Subject: small guided air cylinder

We make pneumatic components for builders of handling machines. They want a compact guided pneumatic cylinder: one unit that pushes, lifts or stops work and carries its tool without a separate guide. We expect to make 20,000 a year.

The stroke is 30 mm, +1.5/-0. At 0.5 MPa we need 157 N of theoretical outward thrust and enough in hand to move 110 N. Supply is 0.1 to 1.0 MPa, proof pressure 1.5 MPa. The tool face must carry 43 N (4.4 kg) across the stroke or, separately, 0.9 N m about it. Speed is 500 mm/s with a light tool and 200 mm/s with 4.4 kg. Unloaded, the tool may turn by 0.1 degrees each way at most. It works indoors at -10 to 60 °C.

Retracted, it may be 95 mm long, 40 mm high and 95 mm wide, or 115 mm wide over the tube fittings. It may weigh 0.8 kg complete.

It must fit machines already drilled:
- Rear: M5 threads on 72 x 24 mm.
- Top: M5 screws passing through on 28 mm across by 24 mm along, the first pair 17 mm behind the front face. Underneath: M6 threads at the same places, and M5 T-slot bolts in rows 44 mm apart.
- Tool face: M5 threads on 70 x 18 mm.
- Rear, underside and tool face: two 3 mm dowels, 28 mm apart across.
- Air: Rc 1/8, 6 mm tube, usable from the top or one side.
- Signal: adjustable 24 V PNP switch of the 4 mm round-groove type, with an M8 three-pin plug.

Factory cost should stay under 32 euros without switch and fittings. New tooling may cost 25,000 euros in all. Final assembly is one person at a bench with hand tools and a small press.

**Design reasoning**

**Thrust, side load and twist**

The thrust fixes the bore. 157 N at 0.5 MPa needs 314 mm², which is a 20 mm piston. A 16 mm bore gives only 101 N. With a 10 mm piston rod, 236 mm² is left for the return, or 118 N.

The twist limit decides the layout. 0.1 degrees is 0.00175 rad. If I stop rotation with flats on a single 10 mm rod, the surfaces sit about 5 mm off the axis and may move only 0.009 mm each way, which is no fit for a cheap sliding joint. Two pistons side by side would guide each other, but each needs a bore of just over 14 mm with its own seals and covers, which works against the cost target. So I use one piston between two plain guide rods, all joined by a plate.

The rods sit 27 mm either side of the piston. That distance adds up from the middle: 10 mm of bore radius, 1.3 mm of wall, a 5.4 mm mounting hole at the customer's 14 mm, 2.8 mm of wall, and 7.5 mm to the centre of the guide's seat.

**Guides that cost little**

Ball bushings would run more freely, but they are larger, cost more and want hardened shafts. I check whether plain bushes will do. Fully out, the tool face stands 46.4 mm in front of the body. Each rod takes 21.5 N, so the moment about the middle of a 30 mm bush is 21.5 x 61.4 = 1,320 N mm. The peak pressure is (21.5/30 + 6 x 1,320/30²)/12 = 0.8 MPa. At 0.2 m/s that is 0.16 MPa m/s, against a usual limit of about 1.8 for oil-soaked sintered bronze. The bushes are bought, 12 x 15 x 30 mm, and pressed in flush with the front face.

Bending would allow a thinner rod: at the bush mouth the stress is 21.5 x 46.4/167 = 6 MPa. The bolted joint is what needs 12 mm. An M6 bolt at 7 N m pulls with roughly 7/(0.2 x 0.006) = 5.8 kN. A 12 mm rod with an 8 mm stepped end keeps about 39 mm² of shoulder on the plate, so 150 MPa, against about 340 at yield for C45. A 10 mm rod would keep about 6 mm² and crush. The M6 bolts are specials, cold headed, with a low head 11.5 mm wide that covers the hole for the stepped end.

The rods are C45, turned, ground and hard chromed. They run with 0.03 to 0.06 mm of play. The stepped ends locate the plate, one in a round hole and one in a slot, so that the plate doesn't force the bushes' pitch. The plate's middle hole has clearance round the M5 bolt, so the piston rod finds its own line before tightening.

The plate is C45, 81 x 30 x 8 mm. Aluminium would be lighter, but the shoulders press hard on it and users will refit tools in its M5 threads. At 1.0 MPa, half the 314 N goes to each row of tool screws, 35 mm out. With the middle counterbore taken out at full depth, the stress is 157 x 35/219 = 25 MPa.

**One section for three bores**

The body could be milled from solid, die cast or extruded. Milling the whole outline wastes metal and machine time. A die casting needs a costly tool and may leak through pores opened by boring. Extruded 6063-T6 gives the three bores, switch grooves, T-slots and hollow flanks from one die, and that should help both the piece cost and the tooling limit, though neither is costed. The shop saws it to 67 mm, machines five faces and hard anodises it for wear. A 25 µm coat closes each hole by 0.025 mm, so the fits are cut larger by that much.

The 1.3 mm wall beside the mounting holes is the thinnest to the running bore. Even taken as a complete tube it sees 1.5 x 10/1.3 = 12 MPa at proof pressure.

**Air past a guide rod**

A side port has a guide bore between it and the cylinder. I put the side ports 10.5 mm above the axis and drill from them over the guide. At the front, one 4 mm drilling, dipping 6.5 degrees, joins side port, top port and bore. At the rear, an M5 mounting thread takes the obvious place, so the port moves to 23.5 mm from the rear face, and a 4.6 mm drilling slants back 20.5 degrees to reach the bore behind the piston seal. A 2.8 mm lengthwise drilling joins the rear top port to it, and a pressed steel ball closes its end. Two bought plugs shut the ports not in use, and two bought swivelling elbows take the tube.

**Covers and stops**

The extrusion is open at both ends, so each end gets a turned 6061 cover with an O-ring, held by a 22 mm retaining ring. Screwed covers would need threads and more bench time. At 1.5 MPa the head cover pushes with 1.5 x 380 = 570 N, about 18 MPa on the ring groove's wall. The front collar also seals and guides the piston rod.

The stack from the rear face is: 4 mm to the head cover, 7.5 mm of cover, 1 mm of bumper, 10 mm of piston, 30.4 mm of travel, 1 mm of bumper, 9.6 mm of collar, and 3.5 mm for the ring and the edge. That makes 67 mm.

With 4.4 kg of load and about 0.3 kg of moving parts, the stop takes 0.5 x 4.7 x 0.2² = 0.094 J. At 500 mm/s the same energy allows about 0.4 kg of tool. Two identical moulded TPU rings are there to take it, so one small mould serves both ends; their give under it and the thrust must be worked out. The piston carries a bonded ferrite magnet for the bought switch. The switch and its lead stay on the body, and no cable crosses the stroke.

The piston rod is 304 stainless, pressed into the aluminium piston and staked. This needs no thread or sealant, but whether a small press can spread the stainless tail is to be tested. The 9 mm head needs at least 64 mm² x 200 MPa = 13 kN, and more as the steel hardens; if that is too much, it must be orbitally riveted. NBR seals suit the temperature range.

**At the bench**

Ball and bushes are pressed in first and the bushes gauged. The head cover goes in from the rear. The piston group follows from the front, then the collar and its ring. The guide rods and plate go on next. With the plate pushed in, a key in each guide rod's rear end, and a spanner on the piston rod's flats, hold them while the bolts are tightened. Fittings, leak test, label and switch come last. The rear gasket can be reached again by taking out its ring; the other seals need the plate off first. The staked piston and rod are replaced together.

**Check against the brief**

- Stroke: met only at the nominal 30.4 mm. At 0.1 mm each, the body's length, ring grooves, covers and piston can take 0.6 mm of it, so the ring spacing needs a closer tolerance unless the bumpers' give makes it up; the spread of the stack is to be gauged. Thrust: met, 157 N theoretical. Moving 110 N: to be tested, since friction decides it.
- Supply and proof pressure: the wall and ring groove worked above hold, at 12 and 18 MPa against at least 160 at yield for 6063-T6; leak-tightness and smooth travel at 0.1 MPa are to be tested. The bought elbows are rated at 1.0 MPa, so whether they stand the proof pressure is to be tested too.
- 43 N across: met at the tool face, on bush pressure and rod stress; a load centred further out is not covered and must be worked out. 0.9 N m: met, since it puts 0.9/0.054 = 17 N on each rod, less than the side load does.
- Twist: met, 0.06/54 rad = 0.06 degrees each way. The bushes stay fully engaged at both ends of travel.
- Speeds: to be tested, with bumper life. The rear top port feeds through only 2.8 mm, so 500 mm/s is least certain there.
- Temperature: seals and bumpers chosen for it; to be tested at both ends.
- Size: met. 83 mm long (limit 95), 36 mm high (40), 83 mm wide (95) and 101 mm over the elbows (115).
- Mass: 0.69 kg complete by estimate, to be weighed.
- Mounting, tool, air and signal interfaces: met in size and place. The M6 threads are cut in 5.4 mm holes, so that an M5 screw still passes, and are only 0.3 mm deep in profile; their strength is to be tested.
- Bench assembly: met but for the staking, whose force is to be tested; it needs hand tools, a mandrel for the bushes and a small press. 20,000 a year leave one person about 5 minutes each in 1,700 hours, so assembly must be timed.
- Cost and tooling: not costed; quotes for the pieces, die, bumper mould and bolt tools must be held against both limits before release. The extrusion, plain bushes, retaining rings and shared bumper serve them.

Some weak spots stay open. Bush play lets the tool face drop about 0.12 mm when fully out. The collar guides the rod in aluminium without a bush and the piston has no wear ring, so side load must stay on the guides. The slanted drilling leaves an estimated 0.8 mm to the head cover's seat, and I want a body sectioned to check it. Nothing holds a vertical load when the air is let off, so a host machine that lifts with this cylinder must itself keep the load from falling. The 8 mm gap behind the plate can pinch a finger, so the host machine must guard it. A 25 mm gap would leave a finger room, but would make the cylinder 67 + 25 + 8 = 100 mm long, 5 mm too much. The cylinder has neither a load lock nor a guard of its own, so each one needs an instruction sheet, which isn't in the model yet. It must open with both warnings: a machine that lifts needs a lock that holds the load when the air fails, and the load must be propped before anyone reaches under it; the gap must be guarded before the first stroke. The buyer must be asked whether the builders will fit both; the answer isn't in yet.

design.py (build123d, millimetres) builds the pieces and their assembly, and ends with product, the parts list, where each made piece names the folder of its shop programs. Its other words: bodies: what moves as one, the first standing still; joins: how the copies of a body hold; joints: a tree, each at 0 in the pose drawn; holds_by: the pair that keeps a setting, or hand, or load; flexible: thin and springy; stops: copies that meet at the end of a range; cables: drawn only; order: each copy with the way it comes from, and how far; show: about six seconds of the product at work; stands: false if it is held, hung or bolted down; mounted: what a wall, door or bench holds; set: formed after fitting; comes_out: pulls right out; hosted: borne by the machine named in part_of; part_of: the larger machine; in_place: wound, tied or threaded where it sits; carries: the load of its use; yearly: how many are made in a year; spec: the ratings, loads, sizes and flows of such a product; drives: what moves each axis; tools: tool points with their payload; tolerances: datums, sizes and fits that matter, by piece. Part 1 of 2:

FILE: design.py
"""Compact guide cylinder, bore 20, stroke 30, slide bearings; drawn with the plate fully out."""
import math

from build123d import *


# Cylinder. x runs from the rear face to the plate; the body's y and z start on the piston's axis.
BORE, STROKE, ROD_D, GUIDE_D, GUIDE_PITCH = 20, 30, 10, 12, 54
BODY_L, BODY_W, BODY_H = 37 + STROKE, 83, 36
SIDE, TOP = BODY_W / 2, BODY_H / 2
GUIDES = [(-GUIDE_PITCH / 2, 0), (GUIDE_PITCH / 2, 0)]
PLATE_GAP = 8  # retracted; it can pinch a finger, so the host machine guards it
TRAVEL = STROKE + 0.4  # within 30 +1.5/0 however the pieces between the two rings scatter and the bumpers give
EDGE = 0.3  # broken edges and lead-ins

# Coats. The pieces are drawn bare; each fit leaves room for what its coat adds to the diameter.
ANODISE_UM, CHROME_UM, NICKEL_UM = 25, 20, 5  # body, guide rods, plate and guide bolts
ANODISED, CHROMED, PLATED = ANODISE_UM / 1000, 2 * CHROME_UM / 1000, 2 * NICKEL_UM / 1000  # half of an anodised layer lies in the metal, so only half adds

# Extruded section
SUNK, SUNK_TOP_W, SUNK_UNDER_W = 1.2, 32.5, 16
FLANK = 30  # slope of the trough's and the ribs' flanks
TROUGH_W, TROUGH_DEPTH = 8.5, 6
RIB_H, PORT_RIB_H, WALL_R = 7.5, 14.5, 12
GROOVE_D, GROOVE_MOUTH, GROOVE_PITCH, GROOVE_Z = 4.3, 3.2, 9, 14.8  # round grooves for 4 mm auto switches
T_PITCH, T_NECK_W, T_NECK_H, T_W, T_H = 44, 5.4, 2.8, 8.4, 4.5  # T-slots for M5 bolts
RELIEF_PITCH, RELIEF_W, RELIEF_H = 61, 3, 6.5
CORNER_R, STEP_R, LIP_R = 0.8, 0.4, 0.2
CORED_BORE = 19.2  # the bore as extruded
GUIDE_CLEAR_D = 14

# Bores
SEAT_D = 22
RING_T, RING_SLOT, RING_GROOVE_D = 1, 1.1, 23  # DIN 472, 22 x 1
RING_LUG, RING_BACK, RING_HOLE, RING_GAP = 4.2, 2.5, 2, 5.1
REAR_RING_DEPTH = 3
FRONT_RING_DEPTH, SEAT_DEPTH = 2.5, 8.5
SEAL_LEAD, SEAL_LEAD_ANGLE = 0.5, 30  # lead-ins for the gaskets and the piston seal
SEAL_LEAD_L = SEAL_LEAD / math.tan(math.radians(SEAL_LEAD_ANGLE))
RING_RAMP = 0.4  # leads a gasket out of the ring's groove; the wall that bears the ring stays square
RING_RAMP_L = RING_RAMP / math.tan(math.radians(SEAL_LEAD_ANGLE))
BORE_RELIEF_D, BORE_RELIEF_DEPTH = BORE + 2 * SEAL_LEAD, 13.5  # the piston seal passes the front passage without touching it
# One long bush at the front of each guide bore. It is sold 12 F7 x 15 s7, goes in 0.01 to 0.046 tight, and closes to 12 H7, as drawn.
BUSH_D, BUSH_L, BUSH_PRESS = 15, 30, 0.04
BARE_BORE, BARE_SEAT_D, BARE_BUSH_SEAT_D = BORE + ANODISED, SEAT_D + ANODISED, BUSH_D + ANODISED  # 20 H8, 22 H8 and 15 H7 once anodised
VENT_W, VENT_DEPTH = 4, 1

# Mounting
M5, M6 = dict(d=5, pitch=0.8, core=4.2), dict(d=6, pitch=1, core=5)
MOUNT_Y, MOUNT_PITCH, MOUNT_FRONT = 14, 24, 17
MOUNT_D, MOUNT_CBORE_D, MOUNT_CBORE_DEPTH = 5.4, 9.5, 5.5  # for ISO 4762 M5 screws
MOUNT_THREAD = 12  # M6, cut from below in the same holes, which still pass an M5 screw
MOUNT_MID = BODY_L - MOUNT_FRONT - MOUNT_PITCH / 2
MOUNTS = [(MOUNT_MID + i * MOUNT_PITCH / 2, j * MOUNT_Y) for i, j in ((-1, -1), (-1, 1), (1, 1), (1, -1))]
REAR_PITCH_Y, REAR_PITCH_Z, REAR_THREAD, REAR_DRILL = 72, 24, 13, 15
REAR_HOLES = [(i * REAR_PITCH_Y / 2, j * REAR_PITCH_Z / 2) for i, j in ((-1, -1), (-1, 1), (1, 1), (1, -1))]
DOWEL_D, DOWEL_SLOT_L, DOWEL_Y, DOWEL_DEPTH = 3, 3.5, 14, 6  # for ISO 2338 3 m6 pins
DOWEL_CORE, DOWEL_CORE_DEPTH = 2.9, 6.6
BODY_DOWEL_D, PLATE_DOWEL_D = DOWEL_D + ANODISED, DOWEL_D + PLATED  # 3 H7 once anodised or plated

# Air
TAPER, GAUGE_L = 16, 4  # pipe threads of ISO 7-1 taper 1:16; an R 1/8 has its gauge plane 4 from the tip
PORT = dict(d=9.728, pitch=0.907, core=8.4, taper=f"1:{TAPER}")  # Rc 1/8, with its gauge plane at the foot of the countersink
PORT_MOUTH = 10.8
PORT_THREAD, PORT_TAP, PORT_DRILL = 5.5, 7.5, 9  # full thread, the tap's tip, the floor
RUNOUT_D, RUNOUT_DEPTH = 9.8, 8  # the thread ends in a free run-out, which takes the longest fitting of ISO 7-1 (7.4)
MADE_UP = 6  # depth of a plug's or elbow's tip: 1.6 turns past hand-tight, 0.09 tight along its thread
FRONT_PORT_X, REAR_TOP_PORT_X, REAR_SIDE_PORT_X = BODY_L - 11.5, 9, 23.5
TOP_PORT_Y, SIDE_PORT_Z = 25, 10.5
TOP_PORTS = [(REAR_TOP_PORT_X, TOP_PORT_Y), (FRONT_PORT_X, TOP_PORT_Y)]
SIDE_PORTS = [(REAR_SIDE_PORT_X, SIDE_PORT_Z), (FRONT_PORT_X, SIDE_PORT_Z)]
# From each side port a passage dips over the guide bore into the cylinder; the rear one slants past a mounting hole.
FRONT_PASSAGE = dict(d=4, length=36, x=FRONT_PORT_X + 0.5, z=SIDE_PORT_Z + 2, dip=6.5, slant=0)  # from the port's mouth
REAR_PASSAGE = dict(d=4.6, length=37.5, x=REAR_SIDE_PORT_X + 1, z=SIDE_PORT_Z + 1.5, dip=5, slant=20.5)  # opens between the head cover's seat and the piston seal
PASSAGES = [(Pos(way["x"], SIDE, way["z"]) * Rot(Z=-way["slant"]) * Rot(X=way["dip"] - 90), way["d"], way["length"]) for way in (FRONT_PASSAGE, REAR_PASSAGE)]
LINK_D, LINK_Z, LINK_DEPTH = 2.8, 10, 18  # lengthwise passage from the rear top port to the slanted one
BALL_D, BALL_SEAT_D, BALL_SEAT_DEPTH = 3, 2.97, 2.4  # a ball closes it; the reamed seat is 0.05 tight once anodised
BALL_DEPTH = BALL_SEAT_DEPTH - math.sqrt(BALL_D**2 - LINK_D**2) / 2  # pressed home on the seat's step

# Covers
COLLAR_D, HEAD_D = SEAT_D - 0.03, SEAT_D - 0.14  # only the collar must run true to the bore: it is 22 f7, with 0.02 to 0.07 of play
NECK_D, COVER_PLAY = 17, 0.3  # the play lets a ring snap in; the air then keeps its cover on it
GASKET_ID, GASKET_CORD, GASKET_ROOT_D, GASKET_GROOVE_W = 19, 1.5, 19.6, 2
HEAD_X, HEAD_L = REAR_RING_DEPTH + RING_T, 7.5
HEAD_FLANGE = SEAT_DEPTH - COVER_PLAY - HEAD_X
COLLAR_X = BODY_L - FRONT_RING_DEPTH - RING_T
COLLAR_FLANGE = COLLAR_X - (BODY_L - SEAT_DEPTH) - COVER_PLAY
COLLAR_BORE = ROD_D + 0.03
ROD_SEAL_D, ROD_SEAL_H, ROD_SEAL_GROOVE_W, ROD_SEAL_LAND, LIP_SQUEEZE = 14, 2.8, 3, 1.2, 0.2

# Bumper and its pocket
BUMPER_D, BUMPER_ID, BUMPER_H, BUMPER_PROUD = 14, 10.6, 2.5, 1
BEAD_D, BEAD_H, BUMPER_DRAFT = 14.7, 0.6, 1
NOTCH_W, NOTCH_DEPTH, NOTCHES = 1.2, 0.4, 4
POCKET_D, POCKET_DEPTH, UNDERCUT_D, UNDERCUT_W = BUMPER_D + 0.1, BUMPER_H - BUMPER_PROUD, 14.9, 0.7

# Piston
PISTON_D, PISTON_L, PISTON_LAND = BORE - 0.2, 10, 1.75
PISTON_ROOT_D, PISTON_GROOVE_W = 14, 2.5
PISTON_SEAL_W, PISTON_SEAL_WAIST, PISTON_SEAL_SQUEEZE = 2.2, 1.6, 0.5
MAGNET_D, MAGNET_ID, MAGNET_H, MAGNET_LIP_D, MAGNET_PLAY = 19, 13, 3, 14, 0.2
MAGNET_Z, MAGNET_HUB_D, MAGNET_SEAT_W = 2 * PISTON_LAND + PISTON_GROOVE_W, MAGNET_ID - MAGNET_PLAY, MAGNET_H + MAGNET_PLAY
PISTON_X = HEAD_X + HEAD_L + BUMPER_PROUD + TRAVEL  # rear face, extended
COLLAR_L = COLLAR_X - (PISTON_X + PISTON_L + BUMPER_PROUD)
STAKE_D, STAKE_PRESS, STAKE_HEAD_D = 6, 0.03, 9  # the press keeps the two chambers apart, the staked head carries the pull
STAKE_HEAD_H = (STAKE_HEAD_D - STAKE_D) / 2

# Plate and rods
PLATE_W, PLATE_H, PLATE_T, PLATE_CORNER = 81, 30, 8, 0.4
PLATE_X = BODY_L + PLATE_GAP + TRAVEL  # back face, extended
PLATE_PITCH_Y, PLATE_PITCH_Z = 70, 18
PLATE_HOLES = [(i * PLATE_PITCH_Y / 2, j * PLATE_PITCH_Z / 2) for i, j in ((-1, -1), (-1, 1), (1, 1), (1, -1))]
ROD_L = PLATE_X - PISTON_X - PISTON_L
ROD_GROUND_D, ROD_TIP = ROD_D - 0.02, 0.4
FLATS_AF, FLATS_L, FLATS_R, FLATS_TURN = 9, 6, 4, 45  # spanner flats; they run out in a radius that lifts the rod seal's lip
GUIDE_PLAY = 0.03  # to 0.06 in the pressed bush, which lets the plate turn 0.06 degrees each way at most
GUIDE_GROUND_D = GUIDE_D - GUIDE_PLAY - CHROMED
# The guide rods' stepped ends locate the plate: one in a reamed hole, the other in a slot, in which it finds the bushes' pitch.
SPIGOT_D, SPIGOT_L, SPIGOT_PLAY, SPIGOT_SLOT_L = 8, 3.2, 0.02, 8.3  # 0.02 to 0.05 of play in 8 H7
BARE_SPIGOT_D, SPIGOT_SEAT_D = SPIGOT_D - SPIGOT_PLAY - CHROMED, SPIGOT_D + PLATED
SOCKET_AF, SOCKET_DEPTH, SOCKET_CORE, SOCKET_DRILL, SOCKET_MOUTH = 5.05, 5, 5.2, 7, 6.4  # a 5 mm key in the free end holds the rod against its bolt
GUIDE_L, GUIDE_LEAD = BODY_L + PLATE_GAP + SPIGOT_L - 1.4, 0.8  # retracted, they end 1.4 inside the rear face
GUIDE_BOLT = dict(M6, length=10, head_d=11.5, head_h=4, key=5, socket=2.2, cbore=12.5, sunk=4.2)  # a special with a wide low head; 7 N m
BOLT_BLANK_D = M6["d"] - 0.65 * M6["pitch"]  # its shank before the thread is rolled
PLATE_BOLT = dict(M5, length=12, head_d=8.5, head_h=3.5, key=3, socket=2.7, clear=5.5, cbore=9.5, sunk=4.2)  # DIN 7984; 4 N m
ROD_THREAD, ROD_DRILL = 11.5, 14  # in all three rods

# Port plug and push-in elbow (size KQ2L06-01), R 1/8 of ISO 7
PLUG_L, PLUG_KEY, PLUG_SOCKET, PLUG_CONE = 5.4, 5, 3, 1
PLUG_SUNK = MADE_UP - PLUG_L
STUD_OUT, STUD_HEX, STUD_HEX_H, STUD_SPIGOT_D, STUD_SPIGOT_H = 1, 10, 3.5, 6.4, 4
ELBOW_AXIS_H, ELBOW_D, ELBOW_BORE, TUBE_D = 13, 8.4, 4.2, 6
ELBOW_FOOT_D, ELBOW_FOOT_H = 9.8, 3
BARREL_D, BARREL_FROM, BARREL_TO = 9.8, 4.5, 13.5
BUTTON_D, BUTTON_GAP, BUTTON_T, BUTTON_SLEEVE_D, BUTTON_IN, BUTTON_BARB = 8.6, 1.4, 1.4, 7.4, 4, 0.4
FERRULE_D, FERRULE_IN, FERRULE_PROUD = 8.4, 2, 0.5
ELBOW_DROOPS = (4, 45)  # below the horizontal, toward the rear

# Auto switch, its lead and M8 plug (IEC 61076-2-104, three pins)
SWITCH_X, SWITCH_L, SWITCH_D, SWITCH_RIDGE_W, SWITCH_RIDGE_H = 8.5, 22, 4, 2.8, 2  # the ridge stands in the groove's mouth and keeps the case upright
LAMP_X, LAMP_L, LAMP_W, LAMP_H = 15.5, 1.6, 1.4, 0.8
SET_SCREW_X, SET_SCREW_D, SET_SCREW_PITCH, SET_SCREW_L, SET_SCREW_TIP = 20, 2.5, 0.45, 4, 1  # its tip lifts the case against the groove's lips
LIP_Z = GROOVE_Z + math.sqrt(GROOVE_D**2 - GROOVE_MOUTH**2) / 2
SWITCH_Y, SWITCH_Z = -GROOVE_PITCH / 2, TOP + LIP_Z - math.sqrt(SWITCH_D**2 - GROOVE_MOUTH**2) / 2
SET_SCREW_Z = TOP + GROOVE_Z - math.sqrt(GROOVE_D**2 - SET_SCREW_TIP**2) / 2 + SET_SCREW_L
LEAD_D, LEAD_IN = 2.6, 2
M8_D, M8_L, M8_RING_D, M8_RING_L, M8_KNURLS, M8_HEX, M8_HEX_L = 8, 6.5, 10, 5.5, 36, 9, 2.5
M8_CUP_D, M8_CUP_ID, M8_PIN_D, M8_PIN_R = 6.5, 5.6, 1, 1.7
M8_PINS = [(M8_PIN_R, 0), (-M8_PIN_R, 0), (0, -M8_PIN_R)]  # pins 1 and 3 lie opposite and pin 4 square to them, which keys the plug
M8_PIN_SUNK, M8_PIN_HEAD_D, M8_PIN_HEAD_H = 1.5, 1.6, 1  # moulded in
M8_GRIP_D, M8_GRIP_END, M8_TAIL_D, M8_LENGTH, M8_RIBS, M8_RIB_PITCH = 9.4, 27, 5.5, 36, 4, 2
M8_GRIP_GROOVES, M8_GRIP_PITCH, M8_GROOVE_W = 3, 2.2, 0.5
M8_RISE = 18
M8_AT = Vector(-123, 53, M8_D / 2 * math.cos(math.radians(M8_RISE)))
M8_WAY = Vector(0, -math.cos(math.radians(M8_RISE)), math.sin(math.radians(M8_RISE)))

# Markers and labels
HOLDER_L, HOLDER_BASE_W, HOLDER_W, HOLDER_H, HOLDER_WALL = 19, 7.5, 5.6, 2.8, 0.7
SADDLE_L, SADDLE_W, SADDLE_H, SADDLE_BAR = 8, 2.6, 2.2, 1
CHEEK_L, CHEEK_H = 13, 3.5
INSERT_L, INSERT_W, INSERT_T, INSERT_PROUD = 18, 4, 1.2, 0.5
TIE_W, TIE_T, TIE_HEAD_L, TIE_HEAD_W, TIE_HEAD_H = 2.5, 0.8, 4.5, 4.4, 3.4
LABEL_X, LABEL_L, LABEL_ARC, FILM = 24, 27, 24, 0.15
FLAG_W, FLAG_H = 8, 10.5
# Place, direction of the lead, and the side that the holder or flag lies on
MARKERS = [((-17, -5.5, 31), (-1, -0.1, -0.1), (0, -0.4, -1)), ((-111, 7, 25), (-0.65, 0.75, -0.1), (-0.7, -0.5, 0.4))]
FLAG = ((-76, -2, 16), (-0.9, -0.4, 0.3), (0.35, 0.3, 1))
# The lead: places and directions from the switch, through one loop, to the plug
FORWARD, BACKWARD = [1, 0, 0], [-1, 0, 0]
LEAD = [((SWITCH_X + LEAD_IN, SWITCH_Y, SWITCH_Z), BACKWARD), ((0, SWITCH_Y, SWITCH_Z), BACKWARD), MARKERS[0][:2],
        ((-55, -7, 25), (-1, 0.05, -0.15)), ((-92, -2, 22), (-1, 0.15, 0)), MARKERS[1][:2],
        ((-124, 23, 22), (-0.45, 0.9, -0.2)), ((-121, 51, 13), (0.5, 0.8, -0.4)), ((-97, 64, 2), (1, -0.2, -0.1)),
        ((-67, 36, 6), (0.4, -0.9, 0.2)), ((-64, 15, 11), (-0.15, -1, 0.2)), FLAG[:2], ((-102, 0, 19), (-0.9, 0.4, 0)),
        (M8_AT + M8_WAY * M8_LENGTH, -M8_WAY), (M8_AT + M8_WAY * (M8_LENGTH - LEAD_IN), -M8_WAY)]

UP = (Align.CENTER, Align.CENTER, Align.MIN)
DOWN = (Align.CENTER, Align.CENTER, Align.MAX)


def half_section(points):
    """A closed outline of (radius, z) points, to revolve about z."""
    with BuildSketch(Plane.XZ) as section:
        Polygon(*points, align=None)
    return section.sketch


def drilled(d, depth, thread=None, thread_depth=0, mouth=0, point=True):
    """A hole that goes down from z = 0: countersunk mouth, thread at its major diameter (or reamed seat), core and drill point."""
    wide = thread["d"] if thread else d
    points = [(0, 0), (mouth / 2, 0), (wide / 2, (wide - mouth) / 2)] if mouth else [(0, 0), (wide / 2, 0)]
    if thread:
        points += [(wide / 2, -thread_depth), (d / 2, -thread_depth)]
    points += [(d / 2, -depth), (0, -depth - point * d / 2 / math.tan(math.radians(59)))]
    return revolve(half_section(points), Axis.Z, mode=Mode.PRIVATE)


def tapped(thread, thread_depth, depth, **more):
    return drilled(thread["core"], depth, thread, thread_depth, **{"mouth": thread["d"] + 2 * EDGE, **more})


def port_hole():
    """An Rc 1/8 port that goes down from z = 0: countersink, taper thread, run-out, and room under the tap."""
    r, gauge, runout, core = PORT["d"] / 2, (PORT_MOUTH - PORT["d"]) / 2, RUNOUT_D / 2, PORT["core"] / 2
    points = [(0, 0), (PORT_MOUTH / 2, 0), (r, -gauge), (r - (PORT_THREAD - gauge) / TAPER / 2, -PORT_THREAD), (runout, -PORT_THREAD),
              (runout, -RUNOUT_DEPTH), (core, -RUNOUT_DEPTH), (core, -PORT_DRILL), (0, -PORT_DRILL)]
    return revolve(half_section(points), Axis.Z, mode=Mode.PRIVATE)


def pipe_radius(from_tip):
    """Over the crests of an R 1/8 thread."""
    return (PORT["d"] + (from_tip - GAUGE_L) / TAPER) / 2


def t_slot():
    with BuildSketch(mode=Mode.PRIVATE) as slot:
        Rectangle(T_NECK_W, 2 * T_NECK_H)
        with Locations((0, T_NECK_H + T_H / 2)):
            Rectangle(T_W, T_H)
    return slot.sketch


def body_section(bore):
    """The extrusion, in (y, z)."""
    slope, guide_y, rib_z, slot = math.tan(math.radians(FLANK)), GUIDES[0][0], TOP - RIB_H, t_slot()
    port_rib_z, fall = TOP - PORT_RIB_H, (SIDE + guide_y) * slope
    with BuildSketch(mode=Mode.PRIVATE) as section:
        Rectangle(BODY_W, BODY_H)
        # Label side: hollow between two corner ribs, with a round wall over the guide bore
        Polygon((-SIDE, -rib_z), (guide_y, fall - rib_z), (guide_y, rib_z - fall), (-SIDE, rib_z), align=None, mode=Mode.SUBTRACT)
        # Port side: the same hollow, under a taller rib that carries the ports
        Polygon((SIDE, -rib_z), (SIDE, port_rib_z), (SIDE - (rib_z + port_rib_z) / 2 / slope, (port_rib_z - rib_z) / 2), align=None, mode=Mode.SUBTRACT)
        with Locations(*GUIDES):
            Circle(WALL_R)
        # Trough over the guide bore
        with Locations((guide_y, TOP - TROUGH_DEPTH / 2)):
            Trapezoid(TROUGH_W + 2 * TROUGH_DEPTH * slope, TROUGH_DEPTH, 90 - FLANK, rotation=180, mode=Mode.SUBTRACT)
        fillet(section.vertices(), CORNER_R)
        # Sunk faces round the switch grooves
        with Locations((0, TOP - SUNK / 2)):
            Trapezoid(SUNK_TOP_W + 2 * SUNK * slope, SUNK, 90 - FLANK, rotation=180, mode=Mode.SUBTRACT)
        fillet(section.vertices(Select.LAST), STEP_R)
        with Locations((0, -TOP)):
            Rectangle(SUNK_UNDER_W, 2 * SUNK, mode=Mode.SUBTRACT)
        fillet(section.vertices(Select.LAST), STEP_R)
        # T-slots and lightening grooves
        with Locations((-T_PITCH / 2, -TOP), (T_PITCH / 2, -TOP)):
            add(slot, mode=Mode.SUBTRACT)
        fillet(section.vertices(Select.LAST), STEP_R)
        with Locations((-RELIEF_PITCH / 2, -TOP), (RELIEF_PITCH / 2, -TOP)):
            SlotOverall(2 * RELIEF_H, RELIEF_W, rotation=90, mode=Mode.SUBTRACT)
        fillet(section.vertices(Select.LAST).group_by(Axis.Y)[0], STEP_R)
        # Switch grooves
        with GridLocations(GROOVE_PITCH, 2 * GROOVE_Z, 2, 2):
            Circle(GROOVE_D / 2, mode=Mode.SUBTRACT)
        with GridLocations(GROOVE_PITCH, TOP + GROOVE_Z, 2, 2):
            Rectangle(GROOVE_MOUTH, TOP - GROOVE_Z, mode=Mode.SUBTRACT)
        lips = section.vertices(Select.LAST).group_by(Axis.Y)
        fillet(lips[0] + lips[-1], LIP_R)
        # Cylinder and guide bores
        Circle(bore / 2, mode=Mode.SUBTRACT)
        with Locations(*GUIDES):
            Circle(GUIDE_CLEAR_D / 2, mode=Mode.SUBTRACT)
    return section.sketch


def cover_seat(ring_depth, piston_enters=False):
    """Seat and ring groove at one end of the bore, going down from z = 0; where the piston enters, a relief and a lead-in follow."""
    r, groove, groove_end, relief = BARE_SEAT_D / 2, RING_GROOVE_D / 2, -ring_depth - RING_SLOT, BORE_RELIEF_D / 2
    points = [(0, 0), (r + SEAL_LEAD, 0), (r, -SEAL_LEAD_L), (r, -ring_depth), (groove, -ring_depth), (groove, groove_end),
              (r + RING_RAMP, groove_end), (r, groove_end - RING_RAMP_L), (r, -SEAT_DEPTH)]
    if piston_enters:
        points += [(relief, -SEAT_DEPTH), (relief, -BORE_RELIEF_DEPTH), (BORE / 2, -BORE_RELIEF_DEPTH - SEAL_LEAD_L)]
    return revolve(half_section([*points, (0, points[-1][1])]), Axis.Z, mode=Mode.PRIVATE)


def make_body():
    rear = Plane((0, 0, 0), (0, 1, 0), (-1, 0, 0))
    front = Plane.YZ.offset(BODY_L)
    top = Plane.XY.offset(TOP)
    under = Plane((0, 0, -TOP), (1, 0, 0), (0, 0, -1))
    sides = [Plane((x, SIDE, z), z_dir=(0, 1, 0)) for x, z in SIDE_PORTS]
    section = Plane.YZ * body_section(BARE_BORE)
    rear_seat, front_seat = cover_seat(REAR_RING_DEPTH), cover_seat(FRONT_RING_DEPTH, piston_enters=True)
    bush_seat = drilled(BARE_BUSH_SEAT_D, BUSH_L, mouth=BUSH_D + 2 * EDGE, point=False)
    guide_mouth = drilled(GUIDE_CLEAR_D, VENT_DEPTH, mouth=GUIDE_CLEAR_D + 2 * EDGE, point=False)
    dowel = drilled(DOWEL_CORE, DOWEL_CORE_DEPTH, dict(d=BODY_DOWEL_D), DOWEL_DEPTH, DOWEL_D + 2 * EDGE, point=False)
    rear_thread = tapped(M5, REAR_THREAD, REAR_DRILL)
    mount_thread = drilled(M6["d"], MOUNT_THREAD, mouth=M6["d"] + 2 * EDGE, point=False)
    port, port_point = port_hole(), drilled(PORT["core"], PORT_DRILL)
    passages = [mouth * drilled(d, length) for mouth, d, length in PASSAGES]
    link = drilled(LINK_D, LINK_DEPTH, dict(d=BALL_SEAT_D), BALL_SEAT_DEPTH, BALL_D + 2 * EDGE)
    with BuildPart() as body:
        extrude(section, BODY_L, dir=(1, 0, 0))
        # Front face: collar seat and bush seats
        with Locations(front):
            add(front_seat, mode=Mode.SUBTRACT)
            with Locations(*GUIDES):
                add(bush_seat, mode=Mode.SUBTRACT)
        # Rear face: head cover seat, mounting threads, dowel hole, lengthwise passage
        with Locations(rear):
            add(rear_seat, mode=Mode.SUBTRACT)
            with Locations(*GUIDES):
                add(guide_mouth, mode=Mode.SUBTRACT)
            with Locations(*REAR_HOLES):
                add(rear_thread, mode=Mode.SUBTRACT)
            with Locations((DOWEL_Y, 0)):
                add(dowel, mode=Mode.SUBTRACT)
            with Locations((TOP_PORT_Y, -LINK_Z)):
                add(link, mode=Mode.SUBTRACT)
        with BuildSketch(rear):
            with Locations((-DOWEL_Y, 0)):
                SlotOverall(DOWEL_SLOT_L, BODY_DOWEL_D)
        extrude(amount=-DOWEL_DEPTH, mode=Mode.SUBTRACT)
        # Notches let the guide bores breathe when the rear face is bolted down
        with BuildSketch(rear):
            with GridLocations(SIDE + GUIDE_PITCH / 2, 0, 2, 1):
                Rectangle(SIDE - GUIDE_PITCH / 2, VENT_W)
        extrude(amount=-VENT_DEPTH, mode=Mode.SUBTRACT)
        # Top: mounting holes and ports
        with Locations(top):
            with Locations(*MOUNTS):
                CounterBoreHole(MOUNT_D / 2, MOUNT_CBORE_D / 2, MOUNT_CBORE_DEPTH)
            with Locations(*TOP_PORTS):
                add(port, mode=Mode.SUBTRACT)
        # Underside: the same holes tapped, dowel hole and slot
        with Locations(under):
            with Locations(*MOUNTS):
                add(mount_thread, mode=Mode.SUBTRACT)
            with Locations((MOUNT_MID, -DOWEL_Y)):
                add(dowel, mode=Mode.SUBTRACT)
        with BuildSketch(under):
            with Locations((MOUNT_MID, DOWEL_Y)):
                SlotOverall(DOWEL_SLOT_L, BODY_DOWEL_D, rotation=90)
        extrude(amount=-DOWEL_DEPTH, mode=Mode.SUBTRACT)
        # Side ports, and the passages from them to the bore
        with Locations(*sides):
            add(port, mode=Mode.SUBTRACT)
        with Locations(sides[0]):  # the rear one ends in a cone, whose flank faces the slanted passage
            add(port_point, mode=Mode.SUBTRACT)
        add(passages, mode=Mode.SUBTRACT)
    return body.part


def make_plate():
    """The back face lies on z = 0; x runs across the rods."""
    tool_face, back = Plane.XY.offset(PLATE_T), Plane((0, 0, 0), (1, 0, 0), (0, 0, -1))
    with BuildPart() as plate:
        Box(PLATE_W, PLATE_H, PLATE_T, align=UP)
        chamfer(plate.edges().filter_by(Axis.Z), PLATE_CORNER)
        with Locations(tool_face):
            with Locations(*GUIDES):
                CounterBoreHole(SPIGOT_SEAT_D / 2, GUIDE_BOLT["cbore"] / 2, GUIDE_BOLT["sunk"])
            CounterBoreHole(PLATE_BOLT["clear"] / 2, PLATE_BOLT["cbore"] / 2, PLATE_BOLT["sunk"])
        with BuildSketch():
            with Locations((-DOWEL_Y, 0)):
                SlotOverall(DOWEL_SLOT_L, PLATE_DOWEL_D)
            with Locations(GUIDES[0]):
                SlotOverall(SPIGOT_SLOT_L, SPIGOT_SEAT_D)
        extrude(amount=PLATE_T, mode=Mode.SUBTRACT)
        for face in (tool_face, back):
            with Locations(face):
                with Locations(*PLATE_HOLES):
                    CounterSinkHole(M5["d"] / 2, M5["d"] / 2 + EDGE, counter_sink_angle=90)
                with Locations((DOWEL_Y, 0)):
                    CounterSinkHole(PLATE_DOWEL_D / 2, DOWEL_D / 2 + EDGE, counter_sink_angle=90)
        # Lead-ins for the guide rods' stepped ends
        with Locations(back):
            with Locations(*GUIDES):
                CounterSinkHole(SPIGOT_SEAT_D / 2, SPIGOT_SLOT_L / 2 + EDGE, counter_sink_angle=90)
    return plate.part


def make_guide_rod():
    """The stepped end lies at z = 0, the rod runs down."""
    r, s = GUIDE_GROUND_D / 2, BARE_SPIGOT_D / 2
    section = half_section([(0, 0), (s - EDGE, 0), (s, -EDGE), (s, -SPIGOT_L), (r - EDGE, -SPIGOT_L), (r, -SPIGOT_L - EDGE),
                            (r, GUIDE_LEAD - GUIDE_L), (r - GUIDE_LEAD, -GUIDE_L), (0, -GUIDE_L)])
    hole, pilot = tapped(M6, ROD_THREAD, ROD_DRILL), drilled(SOCKET_CORE, SOCKET_DRILL, mouth=SOCKET_MOUTH)
    free_end = Plane((0, 0, -GUIDE_L), (1, 0, 0), (0, 0, -1))
    with BuildPart() as rod:
        revolve(section, Axis.Z)
        add(hole, mode=Mode.SUBTRACT)
        with Locations(free_end):
            add(pilot, mode=Mode.SUBTRACT)
        with BuildSketch(free_end):
            RegularPolygon(SOCKET_AF / 2, 6, major_radius=False)
        extrude(amount=-SOCKET_DEPTH, mode=Mode.SUBTRACT)
    return rod.part


def make_piston_rod(staked=True):
    """The tip lies at z = 0, the rod runs down. Before staking, the spigot is longer by the head's metal."""
    r, s, end = ROD_GROUND_D / 2, (STAKE_D + STAKE_PRESS) / 2, -ROD_L - PISTON_L
    head = s + STAKE_HEAD_H
    spare = STAKE_HEAD_H * ((head**2 + head * s + s**2) / (3 * s**2) - 1)
    tail = [(s, end + STAKE_HEAD_H), (head, end), (0, end)] if staked else [(s, end - spare + EDGE), (s - EDGE, end - spare), (0, end - spare)]
    section = half_section([(0, 0), (r - ROD_TIP, 0), (r, -2 * ROD_TIP), (r, -ROD_L), (s, -ROD_L), *tail])
    hole = tapped(M5, ROD_THREAD, ROD_DRILL)
    with BuildPart() as rod:
        revolve(section, Axis.Z)
        add(hole, mode=Mode.SUBTRACT)
        with BuildSketch(Plane.XZ):
            with GridLocations(FLATS_AF + 2 * FLATS_R, 0, 2, 1):
                SlotCenterToCenter(2 * FLATS_L, 2 * FLATS_R, rotation=90)
        extrude(amount=ROD_D, both=True, mode=Mode.SUBTRACT)
    return rod.part


def make_piston():
    """The rear face lies on z = 0: seal groove, then the magnet's seat behind a lip."""
    r, root, hub, lip, s = PISTON_D / 2, PISTON_ROOT_D / 2, MAGNET_HUB_D / 2, MAGNET_LIP_D / 2, STAKE_D / 2
    groove_end, seat_end = PISTON_LAND + PISTON_GROOVE_W, MAGNET_Z + MAGNET_SEAT_W
    section = half_section([(STAKE_HEAD_D / 2, 0), (r - EDGE, 0), (r, EDGE), (r, PISTON_LAND), (root, PISTON_LAND), (root, groove_end), (r, groove_end),
                            (r, MAGNET_Z), (hub, MAGNET_Z), (hub, seat_end), (lip, seat_end), (lip, PISTON_L - EDGE), (lip - EDGE, PISTON_L),
                            (s + EDGE, PISTON_L), (s, PISTON_L - EDGE), (s, STAKE_HEAD_H)])
    with BuildPart() as piston:
        revolve(section, Axis.Z)
    return piston.part


def cover_outline(d, flange, length):
    """From the outer face (z = 0) over gasket groove, flange and neck into the bumper's pocket."""
    r, root, n = d / 2, GASKET_ROOT_D / 2, NECK_D / 2
    land, floor = (flange - GASKET_GROOVE_W) / 2, length - POCKET_DEPTH
    return [(r - EDGE, 0), (r, EDGE), (r, land), (root, land), (root, flange - land), (r, flange - land), (r, flange - EDGE), (r - EDGE, flange),
            (n, flange), (n, length - EDGE), (n - EDGE, length), (POCKET_D / 2 + EDGE, length), (POCKET_D / 2, length - EDGE),
            (POCKET_D / 2, floor + UNDERCUT_W), (UNDERCUT_D / 2, floor + UNDERCUT_W), (UNDERCUT_D / 2, floor)]


def make_head_cover():
    section = half_section([(0, 0), *cover_outline(HEAD_D, HEAD_FLANGE, HEAD_L), (0, HEAD_L - POCKET_DEPTH)])
    with BuildPart() as cover:
        revolve(section, Axis.Z)
    return cover.part


def make_collar():
    b, seal, seal_end = COLLAR_BORE / 2, ROD_SEAL_D / 2, ROD_SEAL_LAND + ROD_SEAL_GROOVE_W
    floor = COLLAR_L - POCKET_DEPTH
    section = half_section([(b + EDGE, 0), *cover_outline(COLLAR_D, COLLAR_FLANGE, COLLAR_L), (b + EDGE, floor), (b, floor - EDGE),
                            (b, seal_end), (seal, seal_end), (seal, ROD_SEAL_LAND), (b, ROD_SEAL_LAND), (b, EDGE)])
    with BuildPart() as collar:
        revolve(section, Axis.Z)
    return collar.part


def make_bumper():
    """A ring with a bead that snaps into a cover; notches let the air past when the piston lies on it."""
    draft = math.tan(math.radians(BUMPER_DRAFT))
    floor = BUMPER_H - NOTCH_DEPTH
    section = half_section([(BUMPER_ID / 2 + floor * draft, 0), (BEAD_D / 2, 0), (BEAD_D / 2 - BEAD_H * draft, BEAD_H), (BUMPER_D / 2, BEAD_H),
                            (BUMPER_D / 2 - (BUMPER_H - BEAD_H) * draft, BUMPER_H), (BUMPER_ID / 2 + NOTCH_DEPTH * draft, BUMPER_H), (BUMPER_ID / 2, floor)])
    with BuildPart() as bumper:
        revolve(section, Axis.Z)
        with Locations((0, 0, floor)):
            with PolarLocations((BUMPER_D + BUMPER_ID) / 4, NOTCHES, 45):
                Box(BUMPER_D - BUMPER_ID, NOTCH_W, NOTCH_DEPTH, align=UP, mode=Mode.SUBTRACT)
    return bumper.part


def make_bush():
    """The outside as sold, the bore as pressed in."""
    with BuildPart() as bush:
        Cylinder((BUSH_D + BUSH_PRESS) / 2, BUSH_L, align=DOWN)
        Cylinder(GUIDE_D / 2, BUSH_L, align=DOWN, mode=Mode.SUBTRACT)
        chamfer(bush.edges().filter_by(GeomType.CIRCLE), EDGE)
    return bush.part


def make_retaining_ring():
    outer = RING_GROOVE_D / 2
    reach, across = outer - RING_LUG + RING_HOLE, RING_GAP / 2 + RING_HOLE
    turn = math.asin(across / reach)
    with BuildPart() as ring:
        with BuildSketch() as flat:
            Circle(outer + RING_BACK)
            with Locations((0, -0.2 * RING_BACK)):
                Circle(outer - 0.8 * RING_BACK, mode=Mode.SUBTRACT)  # the ring thins toward its lugs
            with Locations(Rot(Z=math.degrees(turn))):
                with Locations((-RING_GAP / 4, -outer)):
                    Rectangle(2 * RING_HOLE + RING_GAP / 2, 2 * RING_LUG)
            mirror(about=Plane.YZ)
            Circle(outer, mode=Mode.INTERSECT)
            Rectangle(RING_GAP, 2 * outer, align=(Align.CENTER, Align.MAX), mode=Mode.SUBTRACT)
            fillet(flat.vertices(), 0.2 * RING_BACK)
            with Locations(*[(side * across, -reach * math.cos(turn)) for side in (-1, 1)]):
                Circle(RING_HOLE / 2, mode=Mode.SUBTRACT)
        extrude(amount=RING_T)
    return ring.part


def make_gasket():
    with BuildPart() as gasket:
        Torus((GASKET_ID + GASKET_CORD) / 2, GASKET_CORD / 2)
    return gasket.part


def make_piston_seal():
    """A waisted section, drawn as large as it is before the bore squeezes it."""
    inner, outer = PISTON_ROOT_D / 2 - PISTON_SEAL_SQUEEZE / 2, BORE / 2 + PISTON_SEAL_SQUEEZE / 2
    with BuildPart() as seal:
        with BuildSketch(Plane.XZ):
            with Locations(((inner + outer) / 2, 0)):
                SlotOverall(outer - inner, PISTON_SEAL_W)
                with GridLocations(0, PISTON_SEAL_WAIST + PISTON_SEAL_W, 1, 2):
                    Circle(PISTON_SEAL_W / 2, mode=Mode.SUBTRACT)
        revolve(axis=Axis.Z)
    return seal.part


def make_rod_seal():
    """A U-cup: the heel lies on z = 0, the lips open toward the pressure."""
    r, out, h = ROD_D / 2, ROD_SEAL_D / 2, ROD_SEAL_H
    mid, w = (r + out) / 2, out - r
    section = half_section([(r + 0.05 * w, 0), (out - 0.05 * w, 0), (out - 0.05 * w, 0.4 * h), (out + LIP_SQUEEZE, 0.8 * h), (out - 0.1 * w, h), (mid + 0.2 * w, h),
                            (mid, 0.55 * h), (mid - 0.2 * w, h), (r + 0.1 * w, h), (r - LIP_SQUEEZE, 0.8 * h), (r + 0.05 * w, 0.4 * h)])
    with BuildPart() as seal:
        revolve(section, Axis.Z)
    return seal.part


def make_magnet():
    with BuildPart() as magnet:
        Cylinder(MAGNET_D / 2, MAGNET_H, align=UP)
        Cylinder(MAGNET_ID / 2, MAGNET_H, align=UP, mode=Mode.SUBTRACT)
    return magnet.part


def make_ball():
    with BuildPart() as ball:
        Sphere(BALL_D / 2)
    return ball.part


def bolt_outline(size, shank_d):
    """From the middle of the head's top round to the middle of the tip; the head bears on z = 0."""
    head, top, r, tip, point = size["head_d"] / 2, size["head_h"], shank_d / 2, -size["length"], size["pitch"] / 2
    return [(0, top), (head - EDGE, top), (head, top - EDGE), (head, 0), (r + EDGE, 0), (r, -EDGE), (r, tip + point), (r - point, tip), (0, tip)]


def make_bolt(size, shank_d):
    section = half_section(bolt_outline(size, shank_d))
    with BuildPart() as bolt:
        revolve(section, Axis.Z)
        with BuildSketch(Plane.XY.offset(-size["pitch"])):
            Circle(size["d"] / 2)
        extrude(amount=1.5 * size["pitch"] - size["length"])
        with BuildSketch(Plane.XY.offset(size["head_h"])):
            RegularPolygon(size["key"] / 2, 6, major_radius=False)
        extrude(amount=-size["socket"], mode=Mode.SUBTRACT)
    return bolt.part


def make_guide_bolt():
    """A low head, wide enough to cover the plate's hole for the rod's stepped end."""
    return make_bolt(GUIDE_BOLT, BOLT_BLANK_D)


def make_plate_bolt():
    return make_bolt(PLATE_BOLT, PLATE_BOLT["d"] - EDGE)


def make_port_plug():
    with BuildPart() as plug:
        Cone(pipe_radius(0), pipe_radius(PLUG_L), PLUG_L, align=DOWN)
        chamfer(plug.edges().filter_by(GeomType.CIRCLE), 0.6 * PORT["pitch"])
        with BuildSketch():
            RegularPolygon(PLUG_KEY / 2, 6, major_radius=False, rotation=15)
        extrude(amount=-PLUG_SOCKET, mode=Mode.SUBTRACT)
        Cone(PLUG_KEY / 2 - EDGE, PLUG_KEY / 2 + 2 * EDGE, 2 * EDGE, align=DOWN, mode=Mode.SUBTRACT)
        with Locations((0, 0, -PLUG_SOCKET)):
            Cone(0, PLUG_KEY / 2 - EDGE, PLUG_CONE, align=DOWN, mode=Mode.SUBTRACT)
    return plug.part


def make_elbow_stud():
    """The port's face lies on z = 0."""
    with BuildPart() as stud:
        with Locations((0, 0, -MADE_UP)):
            Cone(pipe_radius(0), pipe_radius(MADE_UP + STUD_OUT), MADE_UP + STUD_OUT, align=UP)
        chamfer(stud.edges().sort_by(Axis.Z)[0], 0.6 * PORT["pitch"])
        with BuildSketch(Plane.XY.offset(STUD_OUT)):
            RegularPolygon(STUD_HEX / 2, 6, major_radius=False)
        extrude(amount=STUD_HEX_H)
        Cylinder(STUD_SPIGOT_D / 2, STUD_OUT + STUD_HEX_H + STUD_SPIGOT_H, align=UP)
        Hole(ELBOW_BORE / 2)
    return stud.part


def make_elbow_body():
    """The tube goes in from +x."""
    foot, along = STUD_OUT + STUD_HEX_H, Plane((0, 0, ELBOW_AXIS_H), z_dir=(1, 0, 0))
    with BuildPart() as elbow:
        with Locations((0, 0, foot)):
            Cylinder(ELBOW_D / 2, ELBOW_AXIS_H - foot, align=UP)
        with Locations(along):
            Sphere(ELBOW_D / 2)
            Cylinder(ELBOW_D / 2, BARREL_FROM, align=UP)
        with BuildSketch(along.offset(BARREL_FROM)):
            Circle(BARREL_D / 2)
        extrude(amount=BARREL_TO - BARREL_FROM)
        chamfer(elbow.edges().filter_by(GeomType.CIRCLE).filter_by(lambda e: abs(e.radius - BARREL_D / 2) < 0.01), EDGE)
        with Locations((0, 0, foot)):
            Cone(ELBOW_FOOT_D / 2, ELBOW_D / 2, ELBOW_FOOT_H, align=UP)
            Cylinder(STUD_SPIGOT_D / 2, STUD_SPIGOT_H, align=UP, mode=Mode.SUBTRACT)
            Cylinder(ELBOW_BORE / 2, ELBOW_AXIS_H - foot + 1, align=UP, mode=Mode.SUBTRACT)
        with Locations(along):
            Cylinder(ELBOW_BORE / 2 - 0.1, BARREL_TO, align=UP, mode=Mode.SUBTRACT)
        with Locations(along.offset(BARREL_TO)):
            Cylinder(TUBE_D / 2, BARREL_TO - ELBOW_D / 2 + 1, align=DOWN, mode=Mode.SUBTRACT)
            Cylinder(BUTTON_SLEEVE_D / 2, BUTTON_IN, align=DOWN, mode=Mode.SUBTRACT)
            Cylinder(FERRULE_D / 2, FERRULE_IN, align=DOWN, mode=Mode.SUBTRACT)
        with Locations(along.offset(BARREL_TO - BUTTON_IN + 2 * BUTTON_BARB)):  # room for the button's barb
            Cylinder(BUTTON_SLEEVE_D / 2 + BUTTON_BARB, 2 * BUTTON_BARB + BUTTON_GAP, align=DOWN, mode=Mode.SUBTRACT)
    return elbow.part


def make_elbow_ferrule():
    """The steel sleeve in the barrel's mouth that guides the button."""
    with BuildPart() as ferrule:
        with BuildSketch(Plane((BARREL_TO - FERRULE_IN, 0, ELBOW_AXIS_H), z_dir=(1, 0, 0))):
            Circle(FERRULE_D / 2)
            Circle(BUTTON_SLEEVE_D / 2, mode=Mode.SUBTRACT)
        extrude(amount=FERRULE_IN + FERRULE_PROUD)
    return ferrule.part


def make_elbow_button():
    mouth = Plane((BARREL_TO + BUTTON_GAP, 0, ELBOW_AXIS_H), z_dir=(1, 0, 0))
    with BuildPart() as button:
        with Locations(mouth):
            Cylinder(BUTTON_D / 2, BUTTON_T, align=UP)
            chamfer(button.edges().filter_by(GeomType.CIRCLE), EDGE)
            Cylinder(BUTTON_SLEEVE_D / 2, BUTTON_IN + BUTTON_GAP, align=DOWN)
            with Locations((0, 0, -BUTTON_IN - BUTTON_GAP)):
                Cylinder(BUTTON_SLEEVE_D / 2 + BUTTON_BARB, 2 * BUTTON_BARB, align=UP)
            Cylinder(TUBE_D / 2, 2 * BARREL_TO, mode=Mode.SUBTRACT)
    return button.part


def make_switch():
    """The lead leaves at x = 0; sensor, output stage and board are potted inside."""
    with BuildPart() as switch:
        with BuildSketch(Plane.YZ):
            Circle(SWITCH_D / 2)
            Rectangle(SWITCH_RIDGE_W, SWITCH_RIDGE_H, align=(Align.CENTER, Align.MIN))
        extrude(amount=SWITCH_L)
        with Locations((SET_SCREW_X, 0, 0)):
            Hole(SET_SCREW_D / 2)
        with Locations((LAMP_X, 0, SWITCH_RIDGE_H)):
            Box(LAMP_L, LAMP_W, LAMP_H, align=DOWN, mode=Mode.SUBTRACT)
        with Locations((LAMP_X, 0, SWITCH_RIDGE_H - LAMP_H)):
            Box(LAMP_L + LAMP_H, LAMP_W, LAMP_H, align=DOWN, mode=Mode.SUBTRACT)
        with Locations(Plane.YZ):
            Cylinder(LEAD_D / 2, LEAD_IN, align=UP, mode=Mode.SUBTRACT)
    return switch.part


def make_switch_lamp():
    with BuildPart() as lamp:
        with Locations((LAMP_X, 0, SWITCH_RIDGE_H)):
            Box(LAMP_L, LAMP_W, LAMP_H, align=DOWN)
        with Locations((LAMP_X, 0, SWITCH_RIDGE_H - LAMP_H)):
            Box(LAMP_L + LAMP_H, LAMP_W, LAMP_H, align=DOWN)
    return lamp.part


def make_set_screw():
    with BuildPart() as screw:
        Cylinder(SET_SCREW_D / 2, SET_SCREW_L, align=DOWN)
        chamfer(screw.edges().sort_by(Axis.Z)[0], (SET_SCREW_D - SET_SCREW_TIP) / 2)
        chamfer(screw.edges().sort_by(Axis.Z)[-1], EDGE)
        Box(SET_SCREW_D, SET_SCREW_PITCH, 2 * SET_SCREW_PITCH, rotation=(0, 0, 45), align=DOWN, mode=Mode.SUBTRACT)
    return screw.part


def make_connector_body():
    """The mouth lies on z = 0, the lead leaves along +z through a ribbed strain relief."""
    cup, grip, back = M8_CUP_D / 2, M8_GRIP_D / 2, M8_L + M8_RING_L
    section = half_section([(M8_CUP_ID / 2, 0), (cup, 0), (cup, back), (grip, back), (grip - EDGE, M8_GRIP_END), (M8_TAIL_D / 2, M8_LENGTH),
                            (LEAD_D / 2, M8_LENGTH), (LEAD_D / 2, M8_LENGTH - LEAD_IN), (0, M8_LENGTH - LEAD_IN), (0, M8_L), (M8_CUP_ID / 2, M8_L)])
    pin = make_connector_pin()
    with BuildPart() as body:
        revolve(section, Axis.Z)
        for k in range(M8_RIBS):
            with BuildSketch(Plane.XY.offset(M8_GRIP_END - 1 + k * M8_RIB_PITCH)):
                Circle(grip)
                Circle(grip - 1 - k * EDGE, mode=Mode.SUBTRACT)
            extrude(amount=M8_RIB_PITCH / 3, mode=Mode.SUBTRACT)
        for k in range(1, M8_GRIP_GROOVES + 1):
            with BuildSketch(Plane.XY.offset(back + k * M8_GRIP_PITCH)):
                Circle(grip)
                Circle(grip - M8_GROOVE_W, mode=Mode.SUBTRACT)
            extrude(amount=M8_GROOVE_W, mode=Mode.SUBTRACT)
        with Locations(*M8_PINS):
            add(pin, mode=Mode.SUBTRACT)
    return body.part


def make_connector_ring():
    with BuildPart() as ring:
        Cylinder(M8_D / 2, M8_L, align=UP)
        with Locations((0, 0, M8_L)):
            Cylinder(M8_RING_D / 2, M8_RING_L, align=UP)
        chamfer(ring.edges().filter_by(GeomType.CIRCLE).filter_by(lambda e: e.radius > M8_D / 2 + 0.1), EDGE)
        # Spanner flats, and a knurled band behind them
        with BuildSketch(Plane.XY.offset(M8_L)):
            Circle(M8_RING_D)
            RegularPolygon(M8_HEX / 2, 6, major_radius=False, mode=Mode.SUBTRACT)
        extrude(amount=M8_HEX_L, mode=Mode.SUBTRACT)
        with BuildSketch(Plane.XY.offset(M8_L + M8_HEX_L)):
            with PolarLocations(M8_RING_D / 2, M8_KNURLS):
                Rectangle(EDGE, EDGE, rotation=45)
        extrude(amount=M8_RING_L - M8_HEX_L, mode=Mode.SUBTRACT)
        Hole(M8_CUP_D / 2)
    return ring.part


def make_connector_pin():
    with BuildPart() as pin:
        with Locations((0, 0, M8_L + M8_RING_L)):
            Cylinder(M8_PIN_D / 2, M8_L + M8_RING_L - M8_PIN_SUNK, align=DOWN)
            Cylinder(M8_PIN_HEAD_D / 2, M8_PIN_HEAD_H, align=UP)
        fillet(pin.edges().sort_by(Axis.Z)[0], EDGE)
    return pin.part


def make_marker_holder():
    """The lead runs along x; a saddle between two arched cheeks takes the tie, and a sleeve on it takes the insert."""
    base = LEAD_D / 2 + SADDLE_H
    with BuildPart() as holder:
        with Locations((0, 0, LEAD_D / 2)):
            Box(SADDLE_L, SADDLE_W, SADDLE_H, align=UP)
        with Locations((0, 0, LEAD_D / 2 + SADDLE_BAR)):
            Box(TIE_W + 1, SADDLE_W, SADDLE_H - SADDLE_BAR, align=UP, mode=Mode.SUBTRACT)
        with Locations((0, 0, base)):
            Box(HOLDER_L, HOLDER_BASE_W, HOLDER_WALL, align=UP)
            Box(HOLDER_L, HOLDER_W, HOLDER_H, align=UP)
        fillet(holder.edges().filter_by(Axis.X).group_by(Axis.Z)[-1], HOLDER_WALL)
        with Locations((0, 0, base + HOLDER_WALL)):
            Box(HOLDER_L, INSERT_W, INSERT_T, align=UP, mode=Mode.SUBTRACT)
        with BuildSketch(Plane.XZ.offset(HOLDER_BASE_W / 2), Plane.XZ.offset(HOLDER_WALL - HOLDER_BASE_W / 2)):
            with BuildLine():
                arch = ThreePointArc((-CHEEK_L / 2, base), (0, base - CHEEK_H), (CHEEK_L / 2, base))
                Line(arch @ 1, arch @ 0)
            make_face()
        extrude(amount=HOLDER_WALL, dir=(0, 1, 0))
    return holder.part

def make_marker_insert():
    with BuildPart() as insert:
        with Locations(((INSERT_L - HOLDER_L) / 2 - INSERT_PROUD, 0, LEAD_D / 2 + SADDLE_H + HOLDER_WALL)):
            Box(INSERT_L, INSERT_W, INSERT_T, align=UP)
    return insert.part


def make_cable_tie():
    """Drawn closed round the lead and the saddle's bar, with its tail cut off."""
    loop = LEAD_D + SADDLE_BAR
    with BuildPart() as tie:
        with BuildSketch(Plane.YZ):
            with Locations((0, SADDLE_BAR / 2)):
                RectangleRounded(SADDLE_W + 2 * TIE_T, loop + 2 * TIE_T, TIE_T)
                Rectangle(SADDLE_W, loop, mode=Mode.SUBTRACT)
        extrude(amount=TIE_W / 2, both=True)
        with BuildSketch(Plane.XY.offset(-LEAD_D / 2)):
            with Locations((0, -TIE_HEAD_L / 2)):
                RectangleRounded(TIE_HEAD_W, TIE_HEAD_L, TIE_T)
                Rectangle(TIE_W, TIE_T, mode=Mode.SUBTRACT)  # the ratchet's slot
        extrude(amount=-TIE_HEAD_H)
    return tie.part


def make_flag_label():
    with BuildPart() as flag:
        with BuildSketch(Plane.YZ):
            Circle(LEAD_D / 2 + FILM)
            Rectangle(2 * FILM, FLAG_H, align=(Align.CENTER, Align.MIN))
            Circle(LEAD_D / 2, mode=Mode.SUBTRACT)
        extrude(amount=FLAG_W / 2, both=True)
    return flag.part


def make_rating_label():
    """Curved to the wall round the guide bore, whose axis is z."""
    with BuildPart() as label:
        with BuildSketch(Plane.XZ):
            with Locations((WALL_R, 0)):
                Rectangle(FILM, LABEL_L, align=Align.MIN)
        revolve(axis=Axis.Z, revolution_arc=LABEL_ARC)
    return label.part


def on_axis(x, y=0, way=1):
    """Lays a piece's z along the stroke (way = -1: against it)."""
    return Location(Plane((x, y, TOP), (0, 1, 0), (way, 0, 0)))


def on_lead(at, along, side):
    """Lays a piece's x along the lead, with its z to that side."""
    along = Vector(along).normalized()
    return Location(Plane(at, along, Vector(side) - along * Vector(side).dot(along)))


ELBOWS = [Location(Plane((x, SIDE, TOP + z), (-1, 0, 0), (0, 1, 0))) for x, z in SIDE_PORTS]
ELBOWS_TURNED = [place * Rot(Z=-droop) for place, droop in zip(ELBOWS, ELBOW_DROOPS)]
SWITCH_PLACE = Pos(SWITCH_X, SWITCH_Y, SWITCH_Z)
CONNECTOR_PLACE = Location(Plane(M8_AT, (1, 0, 0), M8_WAY))

if __name__ == "__main__":
    bush, ring, gasket, bumper, guide_rod = make_bush(), make_retaining_ring(), make_gasket(), make_bumper(), make_guide_rod()
    guide_bolt, plug, pin = make_guide_bolt(), make_port_plug(), make_connector_pin()
    stud, elbow, ferrule, button = make_elbow_stud(), make_elbow_body(), make_elbow_ferrule(), make_elbow_button()
    holder, insert, tie = make_marker_holder(), make_marker_insert(), make_cable_tie()
    assembly = Compound(children=[
        Pos(0, 0, TOP) * make_body(),  # Body-1
        *[on_axis(BODY_L, y) * bush for y, _ in GUIDES],  # Guide bush
        Pos(BALL_DEPTH, TOP_PORT_Y, TOP + LINK_Z) * make_ball(),  # Steel ball-1
        on_axis(HEAD_X) * make_head_cover(),  # Head cover-1
        on_axis(HEAD_X + HEAD_FLANGE / 2) * gasket,  # Gasket-1
        on_axis(HEAD_X + HEAD_L - POCKET_DEPTH) * bumper,  # Bumper-1
        on_axis(HEAD_X - RING_T) * ring,  # Retaining ring-1
        on_axis(COLLAR_X, way=-1) * make_collar(),  # Collar-1
        on_axis(COLLAR_X - COLLAR_FLANGE / 2) * gasket,  # Gasket-2
        on_axis(COLLAR_X - ROD_SEAL_LAND, way=-1) * make_rod_seal(),  # Rod seal-1
        on_axis(COLLAR_X - COLLAR_L + POCKET_DEPTH, way=-1) * bumper,  # Bumper-2
        on_axis(COLLAR_X) * ring,  # Retaining ring-2
        on_axis(PISTON_X) * make_piston(),  # Piston-1
        on_axis(PISTON_X + PISTON_LAND + PISTON_GROOVE_W / 2) * make_piston_seal(),  # Piston seal-1
        on_axis(PISTON_X + MAGNET_Z) * make_magnet(),  # Magnet-1
        on_axis(PLATE_X) * Rot(Z=FLATS_TURN) * make_piston_rod(),  # Piston rod-1
        on_axis(PLATE_X) * make_plate(),  # Plate-1
        *[on_axis(PLATE_X + SPIGOT_L, y) * guide_rod for y, _ in GUIDES],  # Guide rod
        *[on_axis(PLATE_X + PLATE_T - GUIDE_BOLT["sunk"], y) * guide_bolt for y, _ in GUIDES],  # Guide bolt, thread lock
        on_axis(PLATE_X + PLATE_T - PLATE_BOLT["sunk"]) * make_plate_bolt(),  # Plate bolt, thread lock-1
        *[Pos(x, y, BODY_H - PLUG_SUNK) * plug for x, y in TOP_PORTS],  # Port plug
        *[place * stud for place in ELBOWS],  # Elbow stud
        *[place * elbow for place in ELBOWS_TURNED],  # Elbow body
        *[place * ferrule for place in ELBOWS_TURNED],  # Elbow ferrule
        *[place * button for place in ELBOWS_TURNED],  # Elbow button
        on_axis(LABEL_X, GUIDES[0][0]) * Rot(Z=180 - LABEL_ARC / 2) * make_rating_label(),  # Rating label-1
        SWITCH_PLACE * make_switch(),  # Auto switch-1
        SWITCH_PLACE * make_switch_lamp(),  # Switch lamp-1
        Pos(SWITCH_X + SET_SCREW_X, SWITCH_Y, SET_SCREW_Z) * make_set_screw(),  # Switch set screw-1
        CONNECTOR_PLACE * make_connector_body(),  # Connector body-1
        CONNECTOR_PLACE * make_connector_ring(),  # Connector ring-1
        *[CONNECTOR_PLACE * Pos(x, y) * pin for x, y in M8_PINS],  # Connector pin
        *[on_lead(*marker) * holder for marker in MARKERS],  # Marker holder
        *[on_lead(*marker) * insert for marker in MARKERS],  # Marker insert
        *[on_lead(*marker) * tie for marker in MARKERS],  # Cable tie
        on_lead(*FLAG) * make_flag_label(),  # Flag label-1
    ])


def thread(size, male, start, end):
    return {"male": male, **{word: size[word] for word in ("d", "pitch", "taper") if word in size}, "from": [0, 0, start], "to": [0, 0, end]}


ELBOW = "push-in elbow R1/8, 6 mm tube, swivelling, 10 bar"
SWITCH = "solid-state auto switch D-M9P, 3-wire PNP, 24 V DC 40 mA, with lamp"
CONNECTOR = "moulded cable plug M8 A, 3 pins, straight, 60 V, 3 A"
MARKER = "cable marker holder 18 x 4 with insert"
SET_SCREW = dict(d=SET_SCREW_D, pitch=SET_SCREW_PITCH)
ELBOW_MOUTHS = [list((place * Pos(BARREL_TO, 0, ELBOW_AXIS_H)).position) for place in ELBOWS_TURNED]
TOOL_POINT = [PLATE_X + PLATE_T, 0, TOP]

product = {
    "name": "Compact guided pneumatic cylinder",
    "yearly": 20000,
    "pieces": {
        "Body": {"folder": "body", "material": "aluminium 6063-T6", "finish": "#d6d7d5 anodised aluminium"},
        "Plate": {"folder": "plate", "material": "steel C45", "finish": "#8a8475 nickel"},
        "Guide rod": {"folder": "guide_rod", "material": "steel C45", "finish": "chrome", "threads": [thread(M6, False, 0, -ROD_THREAD)]},
        "Piston rod": {"folder": "piston_rod", "material": "stainless steel 304", "finish": "polished stainless steel", "set": True},
        "Piston": {"folder": "piston", "material": "aluminium 6061-T6", "finish": "aluminium"},
        "Collar": {"folder": "collar", "material": "aluminium 6061-T6", "finish": "aluminium"},
        "Head cover": {"folder": "head_cover", "material": "aluminium 6061-T6", "finish": "aluminium"},
        "Bumper": {"folder": "bumper", "material": "TPU", "finish": "#d9c58a plastic"},
        "Guide bolt, thread lock": {"folder": "guide_bolt", "material": "bolt steel 23MnB4", "finish": "nickel",
                                    "threads": [thread(M6, True, -M6["pitch"], -GUIDE_BOLT["length"])]},
        "Guide bush": {"bought": "sintered bronze bush 12 x 15 x 30, bore F7, outside s7, oil-soaked", "material": "sintered bronze", "finish": "bronze", "grams": 13},
        "Retaining ring": {"bought": "bore circlip DIN 472 22 x 1, groove 23 x 1.1", "material": "spring steel", "finish": "blackened spring steel", "grams": 1,
                           "flexible": True},
        "Gasket": {"bought": "ORING 19x1.5", "material": "rubber NBR", "finish": "black rubber"},
        "Piston seal": {"bought": "pneumatic piston seal 20 x 14 x 2.2, double-acting, NBR 70", "material": "rubber NBR", "finish": "black rubber", "grams": 0.4},
        "Rod seal": {"bought": "pneumatic rod seal 10 x 14 x 2.8, U-cup, NBR 70", "material": "rubber NBR", "finish": "black rubber", "grams": 0.2},
        "Magnet": {"bought": "rubber-bonded ferrite ring magnet 19 x 13 x 3, magnetised along", "material": "rubber NBR with ferrite", "finish": "#3a3230 rubber", "grams": 1.6},
        "Steel ball": {"bought": "BALL 3"},
        "Plate bolt, thread lock": {"bought": "low head cap screw DIN 7984 M5x12, 8.8, nickel plated", "material": "steel", "finish": "nickel", "grams": 3,
                                    "threads": [thread(M5, True, 0, -PLATE_BOLT["length"])]},
        "Port plug": {"bought": "taper screw plug R1/8, short, hexagon socket 5, with sealant", "material": "steel", "finish": "#c9bfa3 nickel", "grams": 2.4,
                      "threads": [thread(PORT, True, 0, -PLUG_L)]},
